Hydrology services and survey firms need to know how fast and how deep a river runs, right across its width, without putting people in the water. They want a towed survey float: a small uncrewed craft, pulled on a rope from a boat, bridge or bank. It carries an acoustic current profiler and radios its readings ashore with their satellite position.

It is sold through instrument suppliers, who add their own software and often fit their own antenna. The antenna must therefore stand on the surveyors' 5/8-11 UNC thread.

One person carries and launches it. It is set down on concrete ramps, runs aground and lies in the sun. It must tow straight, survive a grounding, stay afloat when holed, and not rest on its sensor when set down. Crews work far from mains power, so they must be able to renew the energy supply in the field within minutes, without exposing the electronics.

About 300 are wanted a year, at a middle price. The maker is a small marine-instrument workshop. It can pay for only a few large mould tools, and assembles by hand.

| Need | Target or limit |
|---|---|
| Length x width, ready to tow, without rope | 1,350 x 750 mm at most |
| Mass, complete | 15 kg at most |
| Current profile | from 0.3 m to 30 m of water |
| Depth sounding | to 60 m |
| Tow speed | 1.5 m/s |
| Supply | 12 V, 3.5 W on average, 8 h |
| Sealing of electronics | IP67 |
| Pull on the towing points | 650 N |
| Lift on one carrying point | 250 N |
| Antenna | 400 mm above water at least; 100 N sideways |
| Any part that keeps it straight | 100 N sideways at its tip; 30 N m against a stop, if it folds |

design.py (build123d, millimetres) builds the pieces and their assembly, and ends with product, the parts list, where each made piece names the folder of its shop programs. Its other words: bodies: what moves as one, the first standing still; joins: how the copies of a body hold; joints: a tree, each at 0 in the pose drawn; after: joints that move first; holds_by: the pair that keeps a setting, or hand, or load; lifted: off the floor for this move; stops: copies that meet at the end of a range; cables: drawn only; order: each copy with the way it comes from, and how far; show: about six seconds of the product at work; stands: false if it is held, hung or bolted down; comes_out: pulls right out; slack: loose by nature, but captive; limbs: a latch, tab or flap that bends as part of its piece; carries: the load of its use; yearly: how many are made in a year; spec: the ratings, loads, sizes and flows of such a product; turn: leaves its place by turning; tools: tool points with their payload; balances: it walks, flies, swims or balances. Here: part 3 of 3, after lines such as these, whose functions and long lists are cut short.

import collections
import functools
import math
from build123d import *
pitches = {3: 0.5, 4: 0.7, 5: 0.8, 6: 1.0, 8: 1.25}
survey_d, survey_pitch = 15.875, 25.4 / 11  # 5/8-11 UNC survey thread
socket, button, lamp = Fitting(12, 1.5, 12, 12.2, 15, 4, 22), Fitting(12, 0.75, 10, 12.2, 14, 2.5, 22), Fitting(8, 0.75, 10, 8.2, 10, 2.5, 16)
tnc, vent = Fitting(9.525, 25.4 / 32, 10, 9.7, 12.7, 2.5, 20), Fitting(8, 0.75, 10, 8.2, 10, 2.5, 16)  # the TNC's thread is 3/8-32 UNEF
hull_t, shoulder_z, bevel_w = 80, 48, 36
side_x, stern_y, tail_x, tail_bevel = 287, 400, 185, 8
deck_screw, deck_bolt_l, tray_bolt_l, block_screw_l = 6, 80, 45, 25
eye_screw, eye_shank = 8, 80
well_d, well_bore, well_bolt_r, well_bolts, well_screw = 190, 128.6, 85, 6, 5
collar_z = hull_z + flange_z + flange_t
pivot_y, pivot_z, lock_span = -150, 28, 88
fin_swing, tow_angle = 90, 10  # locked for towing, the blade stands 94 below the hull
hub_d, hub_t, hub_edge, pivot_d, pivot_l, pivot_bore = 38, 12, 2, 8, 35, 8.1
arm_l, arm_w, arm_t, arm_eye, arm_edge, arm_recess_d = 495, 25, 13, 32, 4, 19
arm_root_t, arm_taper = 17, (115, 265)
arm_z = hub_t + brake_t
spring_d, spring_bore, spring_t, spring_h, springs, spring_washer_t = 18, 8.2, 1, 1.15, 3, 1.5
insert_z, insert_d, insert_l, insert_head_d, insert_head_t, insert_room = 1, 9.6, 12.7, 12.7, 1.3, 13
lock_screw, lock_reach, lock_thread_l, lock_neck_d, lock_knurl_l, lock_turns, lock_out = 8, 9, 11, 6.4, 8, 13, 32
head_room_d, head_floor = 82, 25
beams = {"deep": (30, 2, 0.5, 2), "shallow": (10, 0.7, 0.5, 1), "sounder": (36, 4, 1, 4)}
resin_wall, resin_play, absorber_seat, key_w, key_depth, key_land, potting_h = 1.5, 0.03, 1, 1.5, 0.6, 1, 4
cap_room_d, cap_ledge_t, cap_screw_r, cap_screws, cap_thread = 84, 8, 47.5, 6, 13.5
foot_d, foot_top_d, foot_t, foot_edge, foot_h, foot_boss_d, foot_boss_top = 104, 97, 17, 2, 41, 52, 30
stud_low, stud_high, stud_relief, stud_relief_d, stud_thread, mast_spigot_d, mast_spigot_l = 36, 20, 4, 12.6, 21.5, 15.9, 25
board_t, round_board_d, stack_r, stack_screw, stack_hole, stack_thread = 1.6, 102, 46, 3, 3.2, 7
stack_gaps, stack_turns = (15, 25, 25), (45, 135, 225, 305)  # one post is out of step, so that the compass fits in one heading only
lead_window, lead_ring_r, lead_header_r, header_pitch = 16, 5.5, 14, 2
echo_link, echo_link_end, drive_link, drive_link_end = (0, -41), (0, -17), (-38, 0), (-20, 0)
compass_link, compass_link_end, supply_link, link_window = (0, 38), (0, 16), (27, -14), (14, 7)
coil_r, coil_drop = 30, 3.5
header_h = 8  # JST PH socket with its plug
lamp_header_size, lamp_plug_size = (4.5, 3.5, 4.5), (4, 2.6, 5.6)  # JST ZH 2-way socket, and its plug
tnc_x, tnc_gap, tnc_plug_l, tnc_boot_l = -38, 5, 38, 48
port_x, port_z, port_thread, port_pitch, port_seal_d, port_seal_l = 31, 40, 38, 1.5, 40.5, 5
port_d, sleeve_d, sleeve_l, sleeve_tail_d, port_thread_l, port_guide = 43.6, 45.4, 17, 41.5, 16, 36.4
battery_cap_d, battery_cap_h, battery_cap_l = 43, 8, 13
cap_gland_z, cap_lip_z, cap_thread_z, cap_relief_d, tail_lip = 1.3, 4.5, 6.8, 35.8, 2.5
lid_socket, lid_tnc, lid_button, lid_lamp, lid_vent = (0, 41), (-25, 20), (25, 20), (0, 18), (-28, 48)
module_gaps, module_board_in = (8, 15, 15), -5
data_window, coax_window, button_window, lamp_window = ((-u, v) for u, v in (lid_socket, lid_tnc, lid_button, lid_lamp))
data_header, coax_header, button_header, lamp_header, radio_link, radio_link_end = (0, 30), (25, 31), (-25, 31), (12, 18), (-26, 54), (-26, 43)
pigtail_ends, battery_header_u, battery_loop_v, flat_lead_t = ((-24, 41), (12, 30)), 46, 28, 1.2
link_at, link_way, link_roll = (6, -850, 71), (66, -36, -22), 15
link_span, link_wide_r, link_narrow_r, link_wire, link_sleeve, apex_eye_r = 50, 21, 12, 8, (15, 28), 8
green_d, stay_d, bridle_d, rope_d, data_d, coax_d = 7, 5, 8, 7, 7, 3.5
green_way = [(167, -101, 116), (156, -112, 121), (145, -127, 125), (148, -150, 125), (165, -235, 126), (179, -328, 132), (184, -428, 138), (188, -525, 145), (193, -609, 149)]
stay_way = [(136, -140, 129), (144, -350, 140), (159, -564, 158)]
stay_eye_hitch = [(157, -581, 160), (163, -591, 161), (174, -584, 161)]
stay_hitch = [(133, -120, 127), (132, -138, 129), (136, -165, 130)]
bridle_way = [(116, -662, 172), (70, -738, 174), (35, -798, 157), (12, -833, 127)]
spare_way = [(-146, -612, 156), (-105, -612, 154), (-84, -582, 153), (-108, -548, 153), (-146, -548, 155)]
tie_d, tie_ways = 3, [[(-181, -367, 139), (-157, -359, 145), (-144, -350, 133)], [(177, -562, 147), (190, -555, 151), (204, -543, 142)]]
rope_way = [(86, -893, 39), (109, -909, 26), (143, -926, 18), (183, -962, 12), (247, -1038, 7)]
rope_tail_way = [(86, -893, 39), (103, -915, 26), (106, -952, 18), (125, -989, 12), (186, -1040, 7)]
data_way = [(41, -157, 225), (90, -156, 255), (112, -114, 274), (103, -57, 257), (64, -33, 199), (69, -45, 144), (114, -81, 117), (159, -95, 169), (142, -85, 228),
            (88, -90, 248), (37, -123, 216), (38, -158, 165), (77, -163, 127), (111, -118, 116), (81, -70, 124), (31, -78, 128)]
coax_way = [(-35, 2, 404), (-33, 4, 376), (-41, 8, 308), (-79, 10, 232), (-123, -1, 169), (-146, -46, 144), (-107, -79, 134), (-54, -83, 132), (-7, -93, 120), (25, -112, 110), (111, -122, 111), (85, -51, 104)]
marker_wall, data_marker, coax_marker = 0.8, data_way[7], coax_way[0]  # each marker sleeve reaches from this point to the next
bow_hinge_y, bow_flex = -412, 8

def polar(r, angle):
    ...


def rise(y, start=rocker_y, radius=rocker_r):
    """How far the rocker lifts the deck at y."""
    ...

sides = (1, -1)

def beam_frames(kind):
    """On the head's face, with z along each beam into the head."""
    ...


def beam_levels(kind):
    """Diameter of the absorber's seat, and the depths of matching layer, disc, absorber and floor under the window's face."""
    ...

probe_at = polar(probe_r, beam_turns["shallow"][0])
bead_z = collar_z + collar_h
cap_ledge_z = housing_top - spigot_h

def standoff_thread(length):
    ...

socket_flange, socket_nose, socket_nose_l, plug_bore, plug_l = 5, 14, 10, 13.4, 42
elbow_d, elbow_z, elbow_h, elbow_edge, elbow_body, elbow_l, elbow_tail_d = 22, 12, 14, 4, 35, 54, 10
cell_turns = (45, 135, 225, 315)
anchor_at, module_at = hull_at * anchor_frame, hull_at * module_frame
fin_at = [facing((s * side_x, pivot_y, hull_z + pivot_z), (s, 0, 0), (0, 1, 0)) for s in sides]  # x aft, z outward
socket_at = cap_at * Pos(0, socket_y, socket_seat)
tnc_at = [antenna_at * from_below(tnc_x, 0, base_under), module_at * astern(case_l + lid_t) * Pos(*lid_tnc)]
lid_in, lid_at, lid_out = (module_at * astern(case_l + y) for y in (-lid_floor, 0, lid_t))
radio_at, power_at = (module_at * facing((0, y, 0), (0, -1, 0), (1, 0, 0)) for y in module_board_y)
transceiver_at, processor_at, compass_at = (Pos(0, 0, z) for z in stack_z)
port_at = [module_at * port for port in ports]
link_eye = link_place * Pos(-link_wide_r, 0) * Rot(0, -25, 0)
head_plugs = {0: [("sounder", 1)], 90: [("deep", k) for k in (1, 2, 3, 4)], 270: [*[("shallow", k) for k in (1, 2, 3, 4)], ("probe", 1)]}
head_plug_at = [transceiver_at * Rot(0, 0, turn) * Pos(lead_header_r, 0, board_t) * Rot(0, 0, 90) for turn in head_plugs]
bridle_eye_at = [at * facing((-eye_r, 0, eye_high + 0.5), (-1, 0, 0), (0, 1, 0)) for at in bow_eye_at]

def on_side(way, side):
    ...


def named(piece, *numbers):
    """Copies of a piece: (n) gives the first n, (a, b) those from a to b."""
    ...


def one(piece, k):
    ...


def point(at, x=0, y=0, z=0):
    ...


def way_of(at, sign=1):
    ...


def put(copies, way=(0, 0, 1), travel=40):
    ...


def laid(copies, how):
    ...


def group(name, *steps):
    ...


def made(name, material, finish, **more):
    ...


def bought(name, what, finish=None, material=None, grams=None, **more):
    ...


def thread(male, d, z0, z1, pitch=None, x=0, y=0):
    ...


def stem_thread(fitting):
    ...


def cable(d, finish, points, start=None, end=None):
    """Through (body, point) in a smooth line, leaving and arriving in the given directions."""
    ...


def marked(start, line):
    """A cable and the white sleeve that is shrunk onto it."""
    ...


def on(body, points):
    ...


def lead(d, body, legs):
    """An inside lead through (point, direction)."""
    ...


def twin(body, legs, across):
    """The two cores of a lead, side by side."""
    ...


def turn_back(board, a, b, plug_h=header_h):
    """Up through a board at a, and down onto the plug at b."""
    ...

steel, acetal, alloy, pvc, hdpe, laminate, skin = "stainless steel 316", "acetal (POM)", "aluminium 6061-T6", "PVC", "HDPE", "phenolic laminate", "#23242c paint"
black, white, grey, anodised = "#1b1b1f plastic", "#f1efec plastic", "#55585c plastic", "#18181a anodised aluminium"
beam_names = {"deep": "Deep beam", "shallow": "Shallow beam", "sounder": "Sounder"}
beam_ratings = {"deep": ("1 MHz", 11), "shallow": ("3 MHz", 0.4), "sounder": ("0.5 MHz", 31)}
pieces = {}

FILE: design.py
for entry in [
    made("Hull", "foam", skin),  # solid, flexible closed-cell polyurethane; the skin is polyurea, sprayed on after flame treatment
    made("Bow backing plate", hdpe, black), made("Aft backing plate", laminate, black), made("Backing strip", hdpe, black),
    *[made(f"{name} post", "PA6", black) for name in ("Deck", "Handle", "Tray")], *[made(f"{name} post", steel, "stainless steel") for name in ("Eye", "Aft eye")], made("Anchor plate", "PA6", black),
    made("Handle", "fabric", "#1b1b1f fabric"),  # heavy polyester webbing 25 x 3, over 5 kN, hot-cut and heat-set
    made("Tray", "ASA", black), made("Pad", "foam", "black rubber"),
    made("Well flange", hdpe, black), made("Well tube", pvc, grey), made("Well ring", hdpe, black), made("Collar", acetal, white),
    made("Right fin block", acetal, black), made("Left fin block", acetal, black), made("Fin hub", acetal, white),
    made("Friction washer", "rubber NBR", "black rubber"),  # 90 Shore A
    made("Fin arm", acetal, white, threads=[thread(False, lock_screw, 0, arm_root_t, x=lock_span)]), made("Fin blade", hdpe, "#101012 plastic"), made("Fin cheek", laminate, "#2c2e33 plastic"),
    made("Lock pin", steel, "stainless steel", threads=[thread(True, lock_screw, 0, lock_thread_l)]),  # cold-drawn bar, 380 MPa at yield
    made("Lock wing", acetal, white),
    made("Transducer head", pvc, grey),
    *[made(f"{name} absorber", "foam", "#d8cfa8 plastic") for name in beam_names.values()],
    *[made(f"{name} jacket", "cork", "cork") for name in beam_names.values()],
    *[made(f"{name} matching layer", "PC", "clear") for name in beam_names.values()],
    *[bought(f"{name} disc", f"PZT ceramic disc {beams[kind][0]} x {beams[kind][1]}, {beam_ratings[kind][0]}, with twin lead", "silver", "ceramic", beam_ratings[kind][1]) for kind, name in beam_names.items()],
    *[made(f"{name} window", "TPU", "#b5651d plastic") for name in beam_names.values()],  # polyether grade, 85 Shore A; bonded with degassed polyurethane resin
    bought("Lead potting", "epoxy potting resin", black, "resin"),
    made("Housing", acetal, white), made("Cap", acetal, white), made("Mast foot", acetal, white, threads=[thread(False, survey_d, foot_h, 0, survey_pitch)]),
    made("Lower mast end", alloy, "#4a4744 anodised aluminium", threads=[thread(True, survey_d, -stud_relief, -stud_low, survey_pitch)]),
    made("Upper mast end", alloy, anodised, threads=[thread(True, survey_d, -stud_relief, -stud_high, survey_pitch)]), made("Mast tube", alloy, anodised),
    made("Antenna base", acetal, "#2e2b2a plastic", threads=[thread(False, survey_d, 0, stud_thread, survey_pitch)]), made("Radome", "ASA", white),
    made("Case", "ASA", "#e9e7ea plastic"), made("Port sleeve", "ASA", "#e9e7ea plastic", threads=[thread(False, port_thread, port_seal_l, port_thread_l, port_pitch)]),
    made("Lid", "ASA", "#e9e7ea plastic"), made("Cradle", "ASA", black),
    made("Battery cap", acetal, "#2b2826 plastic", threads=[thread(True, port_thread, cap_thread_z, battery_cap_l, port_pitch)]),
    *[made(f"{name} board", "FR4", "green") for name in ("Transceiver", "Processor", "Compass", "Antenna", "Power", "Radio")],
    *[bought(name, what, "stainless steel", steel) for name, what in {
        "Bottom screw": "ISO7380 M6x25", "Tray screw": "ISO7380 M6x45", "Deck nut": "ISO7040 M6", "Eye nut": "ISO7040 M8", "Pivot nut": "ISO7040 M6",
        "Well bolt": "ISO7380 M5x45", "Well washer": "ISO7089 M5", "Collar screw": "ISO10642 M4x25", "Clamp screw": "ISO4762 M5x25",
        "Cheek screw": "ISO7380 M4x14", "Arm screw": "ISO7380 M4x14", "Cheek nut": "ISO10511 M4", "Cap screw": "ISO4762 M4x20", "Pivot washer": "plain washer NF E 25-514 M, 8.4 x 18 x 1.5, A4",
        "Board screw": "ISO7380 M3x6", "Head screw": "ISO4762 M4x25", "Radome screw": "TAPPING 2.9x16", "Lid screw": "ISO7380 M3x14", "Cradle screw": "ISO7380 M3x25",
        **dict.fromkeys(("Deck washer", "Nut washer"), "large washer ISO 7093 6.4 x 18 x 1.6, A4"), "Eye washer": "large washer ISO 7093 8.4 x 24 x 2, A4",
        "Cord ring": "welded ring 3 x 30, A4", "Cord eye": "swaged eye terminal for 7 mm cord, A4"}.items()],
    bought("Deck screw", "truss head socket screw M6 x 80, A4", "stainless steel", steel, threads=[thread(True, deck_screw, 0, -deck_bolt_l)]),
    bought("Disc spring", "disc spring 18 x 8.2 x 1 to DIN EN 16983, 1.5 free, 1300 N at 1.15 fitted", "stainless steel", "stainless spring steel 301"),
    bought("Foot screw", "ISO4762 M6x30", "blackened steel", steel), bought("Well spacer", "nylon spacer 10 x 5.3 x 30", white, "PA6"),
    bought("Lock insert", "headed, knurled heat-set insert M8 x 12.7, 10 over the knurl, for a 9.6 hole, brass", "brass", "brass C360", threads=[thread(False, lock_screw, 0, -insert_l - insert_head_t)]),
    bought("Lid insert", "INSERT M3x4"),
    bought("Pivot screw", "shoulder screw ISO 7379 8 x 35, M6, A4", "stainless steel", steel, threads=[thread(True, deck_screw, 0, -11)]),
    bought("Eye bolt", "long-shank eye bolt M8 x 80, eye as DIN 580, A4", "stainless steel", steel, threads=[thread(True, eye_screw, 0, -eye_shank)]),
    bought("Carabiner", "screw-gate carabiner 90 x 50, 8 kN", "#26262a anodised aluminium", alloy, 45),
    bought("Stay knot", "barrel knot in the black polyester stay cord", "black rubber", "fabric", 3),
    bought("Bridle knot", "knot and eye in the polyester bridle cord", "black rubber", "fabric", 6), bought("Apex knot", "knot and eye in the polyester bridle cord", "black rubber", "fabric", 6),
    bought("Tie knot", "hitch in the black tie on a green cord", "black rubber", "fabric", 2), bought("Rope knot", "knot in the polypropylene tow rope", "#1f9e8f plastic", "fabric", 8),
    bought("Strap", "hook-and-loop cinch strap 25 x 500", "black rubber", "fabric", 12),
    bought("Housing seal", "ORING 104x2.5", material="rubber NBR"), bought("Radome seal", "ORING 114x2", material="rubber NBR"),
    bought("Cap seal", "O-ring 37 x 1.5 NBR, stretched into its groove", "black rubber", "rubber NBR"),  # fitted with silicone grease: the cap turns with about 0.3 N m
    bought("Tube seal", "O-ring 38 x 1.5 NBR, stretched into its groove", "black rubber", "rubber NBR"),
    bought("Breather", "self-adhesive membrane vent 8 x 0.3 on a polyester backing, IP67", "white plastic", "PET"),  # its adhesive ring lies on the backing, not on the ePTFE film
    bought("Lid seal", "O-ring 100 x 1.5 NBR, laid in the lid's groove", "black rubber", "rubber NBR"),
    *[bought(f"Standoff {length}", f"brass hexagon standoff M3 x {length}, male and female", "brass", "brass C360", threads=[thread(True, stack_screw, 0, -6), thread(False, stack_screw, length, length - standoff_thread(length))])
      for length in {*stack_gaps, *module_gaps}],
    *[bought(f"Header {ways}-way", f"keyed connector JST PH {ways}-way, socket and plug, 2 A", "#efe8d4 plastic", "PA6") for ways in (2, 3, 4, 5, 6, 8, 10, 12)],
    bought("Lamp header", "keyed connector JST ZH 2-way, socket and plug, 1 A", "#efe8d4 plastic", "PA6"),
    bought("Coax header", "connector MMCX 50 ohm, socket and plug", "gold", "brass C360", 1),
    bought("Thermistor", "thermistor probe 10 k, titanium sheath 5 x 25", "stainless steel", "titanium grade 2", 2), bought("Desiccant", "silica gel sachet 2 g, self-adhesive", "white plastic", "card", 2),
    bought("Patch", "GNSS ceramic patch antenna 40 x 40 x 6, pin fed", "#d9c7a8 plastic", "ceramic", 35),
    bought("Socket", "underwater bulkhead connector 8-pin, M12 x 1.5, sealed, 5 A", "brass", "brass C360", 26, threads=[stem_thread(socket)]),
    bought("Straight plug", "underwater connector 8-pin, moulded straight plug, 5 A", "black rubber", "rubber CR", 18),
    bought("Elbow socket", "underwater bulkhead connector 8-pin, low-profile right-angle, M12 x 1.5, sealed, 5 A", "#33302f rubber", "brass C360", 30, threads=[stem_thread(socket)]),
    bought("Elbow plug", "underwater connector 8-pin, moulded low-profile plug, 5 A", "#33302f rubber", "rubber CR", 20),
    bought("Plug strap", "rubber locking strap for a low-profile underwater connector, holes 25 apart when free, 29 fitted", "#33302f rubber", "rubber CR", 1),
    bought("Coax socket", "bulkhead connector TNC 50 ohm, 3/8-32, sealed", "nickel", "brass C360", 11, threads=[stem_thread(tnc), thread(True, 11, tnc_gap, 14, 0.907)]),
    bought("Coax plug", "connector TNC 50 ohm, crimp plug", "nickel", "brass C360", 16, threads=[thread(False, 11, 0, 9, 0.907)]), bought("Coax boot", "adhesive-lined strain relief boot for 3.5 mm coax", "black rubber", "rubber CR", 3),
    bought("Button", "latching push button switch IP67, M12 x 0.75, 24 V 2 A", "stainless steel", steel, 8, threads=[stem_thread(button)]),
    bought("Lamp", "panel LED green IP67, M8 x 0.75, 2 V 10 mA", "#3fd060 plastic", "PC", 2, threads=[stem_thread(lamp)]),
    bought("Vent", "screw-in ePTFE membrane vent IP68, M8 x 0.75", black, "PA6", 1, threads=[stem_thread(vent)]),  # it lets out what the cells gas, and the pressure of sun-warmed air
    *[bought(f"{name} nut", f"panel nut {size}, brass", "nickel", "brass C360", threads=[thread(False, fitting.d, 0, fitting.nut_h, fitting.pitch)])
      for name, size, fitting in (("Socket", "M12 x 1.5", socket), ("Coax", "3/8-32", tnc), ("Button", "M12 x 0.75", button), ("Lamp", "M8 x 0.75", lamp), ("Vent", "M8 x 0.75", vent))],
    bought("Battery contact", "concentric spring battery contact, two poles, 2 A, sealed shank, 5 free, 1.8 fitted", "nickel", "phosphor bronze", 3),
    bought("Cell holder", "clip-in battery holder for 8 AA cells in series, 12 V, round, with a contact nose at one end and a pull tab", black, "PP", 24), bought("Cell", "CELL AA"),
]:
    pieces |= entry

up, down, outward = (0, 0, 1), (0, 0, -1), {1: (1, 0, 0), 2: (-1, 0, 0)}
bow_up, bow_down, bay_up, bay_down, aft, ahead = way_of(anchor_at), way_of(anchor_at, -1), way_of(module_at), way_of(module_at, -1), way_of(lid_at), way_of(lid_at, -1)
fins, blocks = {1: "right", 2: "left"}, {1: "Right fin block-1", 2: "Left fin block-1"}
stacks = [(beam_names[kind], k + 1, at, kind) for kind in beams for k, at in enumerate(beam_frames(kind))]
stack_parts = ("window", "matching layer", "disc", "jacket", "absorber")

headers = {
    "Transceiver board": [f"Header {ways}-way-1" for ways in (2, 6, 8, 10, 12)], "Processor board": ["Header 4-way-1", "Header 5-way-1", "Header 6-way-2", "Header 12-way-2"], "Compass board": ["Header 4-way-2"],
    "Radio board": ["Header 6-way-3", "Coax header-1"], "Power board": named("Header 2-way", 2, 3) + ["Header 3-way-1", "Lamp header-1", "Header 4-way-3", "Header 6-way-4"], "Antenna board": ["Patch-1"]}


def fin_copies(k):
    return [one("Fin arm", k), one("Friction washer", k), one("Fin cheek", k), one("Fin blade", k), *named("Cheek nut", 2 * k - 1, 2 * k), *named("Cheek screw", 2 * k - 1, 2 * k), *named("Arm screw", 4 * k - 3, 4 * k)]


def fin_steps(k):
    """The fin is built on its block, which then goes onto the tongues of its backing plate."""
    out, inward, side = outward[k], outward[3 - k], fins[k]
    return [
        group(f"{side} fin", put([one("Fin arm", k)]), put([one("Friction washer", k), one("Fin cheek", k)], inward), put([one("Fin blade", k)], inward),
              put(named("Cheek screw", 2 * k - 1, 2 * k) + named("Arm screw", 4 * k - 3, 4 * k), inward), put(named("Cheek nut", 2 * k - 1, 2 * k), out)),
        group(f"{side} block", put([blocks[k]]), put(named("Lock insert", 2 * k - 1, 2 * k), inward), put([one("Fin hub", k)], out), put([f"@{side} fin"], out), put([one("Pivot washer", k)], out),
              *[put([spring], out) for spring in named("Disc spring", springs * (k - 1) + 1, springs * k)],
              put([one("Pivot screw", k)], out, 60), put([one("Nut washer", 12 + k)], inward), put([one("Pivot nut", k)], inward)),
        put([f"@{side} block"], out, 60), put(named("Bottom screw", 2 * k - 1, 2 * k), down),
        group(f"{side} lock", put([one("Lock pin", k)]), put([one("Lock wing", k)], out)), put([f"@{side} lock"], out, 50)]


def board_steps(board, side=up, way=up, travel=60):
    return [group(board, put([one(board, 1)]), put(headers[board], side, 20)), put([f"@{board}"], way, travel)]


profiler_copies = [
    "Transducer head-1", *[one(f"{name} {part}", k) for name, k, _, _ in stacks for part in stack_parts], "Thermistor-1", "Lead potting-1", *named("Housing seal", 2), *named("Standoff 15", 4), *named("Standoff 25", 8),
    *[copy for board in ("Transceiver board", "Processor board", "Compass board", "Antenna board") for copy in (one(board, 1), *headers[board])], *named("Board screw", 7), "Desiccant-1",
    "Housing-1", *named("Head screw", 4), "Cap-1", *named("Cap screw", cap_screws), "Elbow socket-1", "Socket nut-1", "Elbow plug-1", "Plug strap-1", "Mast foot-1", *named("Foot screw", 4), "Lower mast end-1", "Mast tube-1", "Upper mast end-1",
    "Antenna base-1", "Radome seal-1", "Radome-1", *named("Radome screw", 6), "Coax socket-1", "Coax nut-1", "Coax plug-1", "Coax boot-1"]
bow_copies = [*[copy for piece in ("Bow backing plate", "Anchor plate", "Eye post", "Eye bolt", "Eye washer", "Eye nut", "Cord eye", "Deck washer", "Bridle knot") for copy in named(piece, 2)],
              *[copy for piece in ("Deck post", "Deck screw", "Nut washer", "Deck nut") for copy in named(piece, 4)], *named("Stay knot", 3, 4)]


def head_leads():
    """From each disc and the thermistor, through the potting and the lowest board, to its pair of pins."""
    starts = {(kind, k): (at, beam_levels(kind)[3]) for _, k, at, kind in stacks} | {("probe", 1): (Pos(*probe_at), head_floor + 1)}
    ends = [(key, point(plug, header_pitch * (2 * k + 1 - len(keys)))[:2]) for plug, keys in zip(head_plug_at, head_plugs.values()) for k, key in enumerate(keys)]
    leads = []
    for k, (key, pins) in enumerate(ends):
        (at, z), turn = starts[key], 360 * k / len(ends)
        legs = [(point(at, z=z), way_of(at)), (point(at, z=head_floor + potting_h + 2), way_of(at)), (point(transceiver_at, *polar(lead_ring_r, turn), -3), up)]
        leads += twin("profiler", legs + turn_back(transceiver_at, polar(lead_ring_r, turn), pins), polar(1, turn + 90))
    return leads


def service_coil():
    """One turn under the cap: about 180 of slack, so that the housing lifts clear of the boards with the lead plugged in"""
    top = cap_ledge_z - cap_ledge_t
    return [([*[round(v, 2) for v in polar(coil_r, 310 + 85 * k)], top - coil_drop * k], [round(v, 3) for v in polar(1, 40 + 85 * k)] + [-0.08]) for k in range(5)]


def from_lid(fitting, place, board, window, header, plug_h=header_h):
    return [(point(lid_out, *place, -fitting.stem), ahead), *turn_back(board, window, header, plug_h)]


def battery_loop(side):
    """From a contact to its plug, with 40 of slack: the cradle is held clear while it is plugged"""
    near, far, level = side * port_x, side * battery_header_u, plug_top + 3
    return [(point(power_at, near, port_z, board_t + module_gaps[2] - 1), aft), (point(power_at, near, port_z - 4, level), bay_down), (point(power_at, near, battery_loop_v, level), bay_down),
            (point(power_at, (near + far) / 2, battery_loop_v - abs(far - near) / 2, level), (side, 0, 0)), (point(power_at, far, battery_loop_v, level), bay_up),
            (point(power_at, far, port_z - 4, level), bay_up), (point(power_at, far, port_z, plug_top), aft)]


plug_top = board_t + header_h
boot_ends = [[point(at, z=tnc_gap + tnc_plug_l + run) for run in (0, tnc_boot_l - 2, tnc_boot_l)] for at in tnc_at]
# Supply: two cartridges of 8 AA cells, 12 V, 0.3 A on average and 1 A at most; each through its contacts and diode, then fuse and button, on the power board, which cuts all loads off under 8 V.
# Rails: 12 V, through a choke at each end of the data cable, to the profiler's pulsers; 3.3 V, 0.5 A from the power board to radio and receiver, and by the coax 8 mA to the antenna's amplifiers (70 mA into a short).
# The profiler has linear regulators only: 3.3 V, 0.1 A on the processor board, and 5 V, 0.04 A for the five receivers on the transceiver board.
# The nine discs and the thermistor each have a twin lead to the transceiver board; the compass has I2C to the processor board; RS-232 runs in the data cable.
# The coax carries both the satellites' signals and the 2.4 GHz link, whose antenna stands under the radome, 480 above the water.
# Button and lamp have twin leads to the power board, on plugs that fit nowhere else there: only the two cartridges' plugs, which are wired alike, can change places.
# In the profiler, the supply lead's plug has five ways, the middle one empty: it fits neither socket of the compass's 3.3 V link.
# Nothing is driven, so there is no stop circuit: the button cuts the whole supply.
cables = [
    *[cable(green_d, "#46d82a plastic", on("frame", on_side(green_way, s))) for s in sides],
    *[cable(stay_d, "black rubber", on("frame", on_side(stay_hitch + stay_way[1:] + stay_eye_hitch, s))) for s in sides],
    *[cable(bridle_d, "black rubber", on("frame", [point(eye, z=apex_eye_r + 9), *on_side(bridle_way, s), point(link_eye, z=apex_eye_r + 9)])) for eye, s in zip(bridle_eye_at, sides)],
    cable(bridle_d, "black rubber", on("frame", spare_way)), *[cable(tie_d, "black rubber", on("frame", way)) for way in tie_ways],
    cable(rope_d, "#1f9e8f plastic", on("tow link", rope_way)), cable(rope_d - 2, "#1f9e8f plastic", on("tow link", rope_tail_way)),
    *marked(data_marker, cable(data_d, "black rubber", on("profiler", [point(socket_at, 0, -elbow_l, elbow_z), *data_way[:3]]) + on("frame", [*data_way[3:], point(lid_out, *lid_socket, socket_flange + plug_l)]), (0, -1, 0), ahead)),
    *marked(coax_marker, cable(coax_d, "#3a3834 rubber", on("profiler", [*boot_ends[0], *coax_way[:3]]) + on("frame", [*coax_way[3:], *boot_ends[1][::-1]]), down, ahead)),
    *head_leads(),
    lead(4, "profiler", [(point(transceiver_at, *echo_link, plug_top), up), *turn_back(processor_at, echo_link, echo_link_end)]),
    lead(3, "profiler", [(point(transceiver_at, *drive_link, plug_top), up), *turn_back(processor_at, drive_link, drive_link_end)]),
    lead(3, "profiler", [(point(processor_at, *compass_link, plug_top), up), *turn_back(compass_at, compass_link, compass_link_end)]),
    lead(3, "profiler", [(point(socket_at, z=-socket.stem), down), *service_coil(), (point(compass_at, *supply_link, 4), down), (point(processor_at, *supply_link, plug_top), down)]),
    *[core for s in sides for core in twin("frame", battery_loop(s), Vector(s, 1, 1).normalized())],
    lead(flat_lead_t, "frame", [(point(radio_at, *radio_link, plug_top), ahead), *turn_back(power_at, radio_link, radio_link_end)]),
    *twin("frame", from_lid(button, lid_button, power_at, button_window, button_header), outward[1]), *twin("frame", from_lid(lamp, lid_lamp, power_at, lamp_window, lamp_header, lamp_plug_size[2]), bay_up),
    lead(flat_lead_t, "frame", from_lid(socket, lid_socket, power_at, data_window, data_header)), lead(1.8, "frame", from_lid(tnc, lid_tnc, radio_at, coax_window, coax_header)),
    cable(1.1, "grey plastic", on("frame", [point(radio_at, *pigtail_ends[0], board_t + 4), point(radio_at, 0, pigtail_ends[1][1], board_t + 5), point(radio_at, *pigtail_ends[1], board_t + 2)])),  # U.FL pigtail, from the radio module's own socket to the diplexer
]

product = {
    "name": "Towed survey float with acoustic current profiler",
    "yearly": 300,
    "pieces": pieces,
    "bodies": {
        "frame": ["Hull-1"], **{f"{side} fin": fin_copies(k) for k, side in fins.items()}, **{f"{side} lock": [one("Lock pin", k), one("Lock wing", k)] for k, side in fins.items()},
        "profiler": profiler_copies, "tow link": ["Carabiner-1", "Rope knot-1"]},
    "joins": [
        ["Well tube-1", "Hull-1", "glue"], ["Pad-1", "Tray-1", "glue"],
        *[[strap, held, "tie"] for strap in named("Strap", 2) for held in ("Case-1", "Tray-1")],  # cinched and closed by hook and loop
        *[[one("Lock insert", k), blocks[(k + 1) // 2], "press"] for k in range(1, 5)],  # knurled and melted in
        *[[insert, "Case-1", "press"] for insert in named("Lid insert", 4)],  # knurled and melted in
        *[[one("Lock pin", k), one("Lock wing", k), "press"] for k in fins],
        *[join for name, k, _, _ in stacks for join in (
            [one(f"{name} absorber", k), "Transducer head-1", "glue"], [one(f"{name} disc", k), one(f"{name} absorber", k), "glue"], [one(f"{name} jacket", k), one(f"{name} absorber", k), "glue"],
            [one(f"{name} matching layer", k), one(f"{name} disc", k), "glue"], [one(f"{name} matching layer", k), one(f"{name} window", k), "glue"], [one(f"{name} window", k), "Transducer head-1", "glue"])],
        ["Thermistor-1", "Transducer head-1", "glue"], ["Lead potting-1", "Transducer head-1", "glue"], ["Desiccant-1", "Compass board-1", "glue"], ["Desiccant-2", "Lid-1", "glue"],
        ["Lower mast end-1", "Mast tube-1", "glue"], ["Upper mast end-1", "Mast tube-1", "glue"],
        *[[part, one(board, 1), "solder"] for board, parts in headers.items() for part in parts], ["Coax socket-1", "Antenna board-1", "solder"],
        *[[one("Coax boot", k), one("Coax plug", k), "glue"] for k in (1, 2)],
        ["Elbow plug-1", "Elbow socket-1", "press"], *[["Plug strap-1", stud, "snap"] for stud in ("Elbow socket-1", "Elbow plug-1")],
        ["Straight plug-1", "Socket-1", "press"],  # pushed on, and kept there by its locking sleeve, which stands free behind the lid
        *[[sleeve, "Case-1", "glue"] for sleeve in named("Port sleeve", 2)], *[[part, "Cradle-1", "glue"] for part in named("Battery contact", 2) + named("Breather", 2)],  # the contacts are bedded in epoxy
        *[[one("Cell", k + 1), one("Cell holder", k // 8 + 1), "snap"] for k in range(16)]],
    "joints": [
        # The lock screws into the block and clamps the fin to it, raised or at the tow angle; at any other angle the sprung friction washer holds it.
        *[{"name": f"{side} fin", "type": "hinge", "on": "frame", "moves": f"{side} fin", "at": point(fin_at[k - 1], z=hub_t), "axis": [-1, 0, 0], "range": [0, fin_swing],
           "after": {f"{side} lock": 360 * lock_turns}, "holds_by": [one("Friction washer", k), one("Fin hub", k)], "lifted": True} for k, side in fins.items()],
        *[{"name": f"{side} lock", "type": "screw", "on": f"{side} fin", "moves": f"{side} lock", "at": point(fin_at[k - 1], lock_span, 0, hub_t), "axis": outward[k], "pitch": pitches[lock_screw],
           "range": [0, 360 * lock_out], "comes_out": True} for k, side in fins.items()],
        {"name": "profiler", "type": "turn-slide", "on": "frame", "moves": "profiler", "at": [0, 0, collar_z], "axis": up, "range": {"slide": [0, bead_z], "turn": [-180, 180]},
         "holds_by": ["Collar-1", "Housing-1"], "comes_out": True},
        # The carabiner swings in the eye of the bridle, which itself swings on the bow eyes
        {"name": "tow", "type": "ball", "on": "frame", "moves": "tow link", "at": list(link_at), "axis": list(link_way), "slack": True}],
    # The foam bends evenly over the 280 between tray and anchors, by 2% at its skin
    "limbs": [{"name": "bow flex", "of": "Hull-1", "box": [[-side_x - 40, -850, -10], [side_x + 40, bow_hinge_y, 2 * hull_t]], "at": [0, bow_hinge_y, hull_t + rise(bow_hinge_y)], "axis": [-1, 0, 0],
               "range": [0, bow_flex], "with": bow_copies}],
    "stops": [*[{"joint": f"{side} fin", "at": at, "between": [one("Fin arm", k), one("Fin hub", k)]} for k, side in fins.items() for at in (0, fin_swing)],
              {"joint": "profiler.slide", "at": 0, "between": ["Housing-1", "Collar-1"]}],
    "cables": cables,
    "order": [
        put(["Hull-1"]), put(named("Deck post", 4) + named("Eye post", 2), bow_up, 100), put(named("Handle post", 4) + named("Aft eye post", 2), up, 100), put(named("Tray post", 4), bay_up, 100),
        put(named("Anchor plate", 2), bow_up), put(named("Cord eye", 2) + named("Deck washer", 2), bow_up), put(named("Eye bolt", 2) + named("Deck screw", 4), bow_up, 110),
        put(named("Bow backing plate", 2), bow_down), put(named("Eye washer", 2) + named("Nut washer", 4), bow_down), put(named("Eye nut", 2) + named("Deck nut", 4), bow_down),
        put(named("Handle", 2) + named("Eye washer", 5, 6)), put(named("Deck washer", 3, 6)), put(named("Deck screw", 5, 8) + named("Eye bolt", 3, 4), up, 110),
        put(named("Aft backing plate", 2), down), put(named("Eye washer", 3, 4) + named("Nut washer", 5, 8), down), put(named("Eye nut", 3, 4) + named("Deck nut", 5, 8), down),
        put(["Tray-1"], bay_up, 60), put(named("Tray screw", 4), bay_up, 90), put(named("Backing strip", 2), bay_down), put(named("Nut washer", 9, 12), bay_down), put(named("Deck nut", 9, 12), bay_down),
        put(["Pad-1"], bay_up, 60),
        put(["Well tube-1", *named("Well spacer", well_bolts)], down, 70), put(["Well ring-1"], down),
        group("clamp", put(["Collar-1"]), put(["Clamp screw-1"], (1, 0, 0), 80), put(["Well flange-1"], down), put(named("Collar screw", 3), down)), put(["@clamp"], up, 80),
        put(named("Well washer", 6), down), put(named("Well bolt", 6), down, 70), *fin_steps(1), *fin_steps(2),
        group("cap", put(["Cap-1"]), laid(["Housing seal-2"], "opened"), put(["Elbow socket-1"]), put(["Socket nut-1"], down)),
        group("housing", put(["Housing-1"]), put(["@cap"]), put(named("Cap screw", cap_screws), down, 190)),
        group("antenna", put(["Antenna base-1"]), put(["Coax socket-1"], down), put(["Coax nut-1"]), *board_steps("Antenna board"), put(named("Board screw", 5, 7)), put(["Radome seal-1"]), put(["Radome-1"]), put(named("Radome screw", 6), down)),
        group("mast", put(["Mast tube-1"]), put(["Lower mast end-1"], down), put(["Upper mast end-1"])),
        *[group(f"{name} {k}", *[put([one(f"{name} {part}", k)], way_of(at), 25) for part in stack_parts]) for name, k, at, _ in stacks],
        group("profiler", put(["Transducer head-1"]), *[put([f"@{name} {k}"], way_of(at, -1), 25) for name, k, at, _ in stacks], put(["Thermistor-1"], down),
              laid(["Lead potting-1"], "poured"),  # onto the level floor, with the head face down
              laid(["Housing seal-1"], "opened"), put(named("Standoff 15", 4)), *board_steps("Transceiver board"), put(named("Standoff 25", 4)),
              *board_steps("Processor board"), put(named("Standoff 25", 5, 8)), *board_steps("Compass board"), put(named("Board screw", 4)), put(["Desiccant-1"]),
              put(["@housing"], up, 160), put(named("Head screw", 4), down, 60), put(["Mast foot-1"]), put(named("Foot screw", 4), up, 60), put(["@mast"], up, 50), put(["@antenna"])),
        put(["@profiler"], up, 200),
        group("lid", put(["Lid-1"]), put(["Socket-1", "Coax socket-2", "Button-1", "Lamp-1", "Vent-1"], aft), put(["Socket nut-2", "Coax nut-2", "Button nut-1", "Lamp nut-1", "Vent nut-1"], ahead),
              put(["Lid seal-1", "Desiccant-2"], ahead), put(named("Standoff 8", 4), ahead),
              *board_steps("Radio board", ahead, ahead), put(named("Standoff 15", 5, 8), ahead), *board_steps("Power board", ahead, ahead), put(named("Standoff 15", 9, 12), ahead),
              group("cradle", put(["Cradle-1"]), put(named("Battery contact", 2), ahead), put(named("Breather", 2), aft)), put(["@cradle"], ahead), put(named("Cradle screw", 4), ahead)),
        *[group(f"cartridge {k}", put([one("Cell holder", k)]), *[put([one("Cell", 8 * k - 7 + n)], way_of(port_at[k - 1] * Rot(0, 0, cell_turns[n // 2]) * Rot(0, 90, 0)), 25) for n in range(8)]) for k in (1, 2)],
        *[group(f"battery cap {k}", put([one("Battery cap", k)]), laid([one("Cap seal", k)], "opened")) for k in (1, 2)],
        *[group(f"battery tube {k}", put([one("Port sleeve", k)]), laid([one("Tube seal", k)], "opened")) for k in (1, 2)],
        group("module", put(["Case-1"]), *[put([f"@battery tube {k}"], aft, 190) for k in (1, 2)], put(named("Lid insert", 4), aft), put(["@lid"], aft, 90), put(named("Lid screw", 4), aft),
              *[step for k in (1, 2) for step in (put([f"@cartridge {k}"], ahead, 130), put([f"@battery cap {k}"], ahead))], put(["Straight plug-1", "Coax plug-2"], aft), put(["Coax boot-2"], aft)),
        put(["@module"], bay_up, 90), laid(named("Strap", 2), "threaded"),  # they go through the tray's slots before it is screwed down, and are closed here
        put(["Elbow plug-1"], (0, -1, 0), 30), put(["Plug strap-1"], up, 30), put(["Coax plug-1"], down), put(["Coax boot-1"], down),
        put(named("Cord ring", 2)),  # each hangs on the end of its green cord
        put(["Carabiner-1"], (0, -1, 0)), laid(named("Stay knot", 4) + named("Bridle knot", 2) + ["Apex knot-1", "Tie knot-1", "Rope knot-1"], "tied")],
    "show": [
        {"move": {"right lock": 360 * lock_turns, "left lock": 360 * lock_turns, "profiler.slide": 30, "profiler.turn": 15}, "seconds": 1},
        {"move": {"right fin": 75, "left fin": 75, "profiler.slide": 0, "profiler.turn": 0}, "seconds": 1.2},
        {"move": {"right fin": tow_angle, "left fin": tow_angle}, "seconds": 1},
        {"move": {"right lock": 0, "left lock": 0}, "seconds": 0.8},
        {"light": True, "move": {"bow flex": 6, "tow.tilt": 20, "tow.lean": -15}, "seconds": 1},
        {"move": {"bow flex": 1, "tow.tilt": -15, "tow.lean": 10}, "seconds": 1}],
    "balances": True, "stands": False,  # it is neither hung nor bolted down: it floats on its tow rope, with its head below the hull
    "tools": [{"on": "Transducer head-1", "at": [0, 0, 0], "payload_kg": 0}],
    "carries": [{"on": named("Eye bolt", 2), "newtons": 650, "way": [0, -1, 0]}],
    "spec": {"grams": 11100, "volts": 12, "watts": 3.5, "run_hours": 8, "ip": 67,
             "loads": [{"on": "Handle-1", "newtons": 250, "way": up}, {"on": "Antenna base-1", "newtons": 100, "way": [1, 0, 0]}, {"joint": "right fin", "newton_metres": 30},
                       {"on": "Fin arm-1", "newtons": 100, "way": outward[1], "at": point(fin_at[0], arm_l, 0, arm_z + arm_t / 2)}]},
}
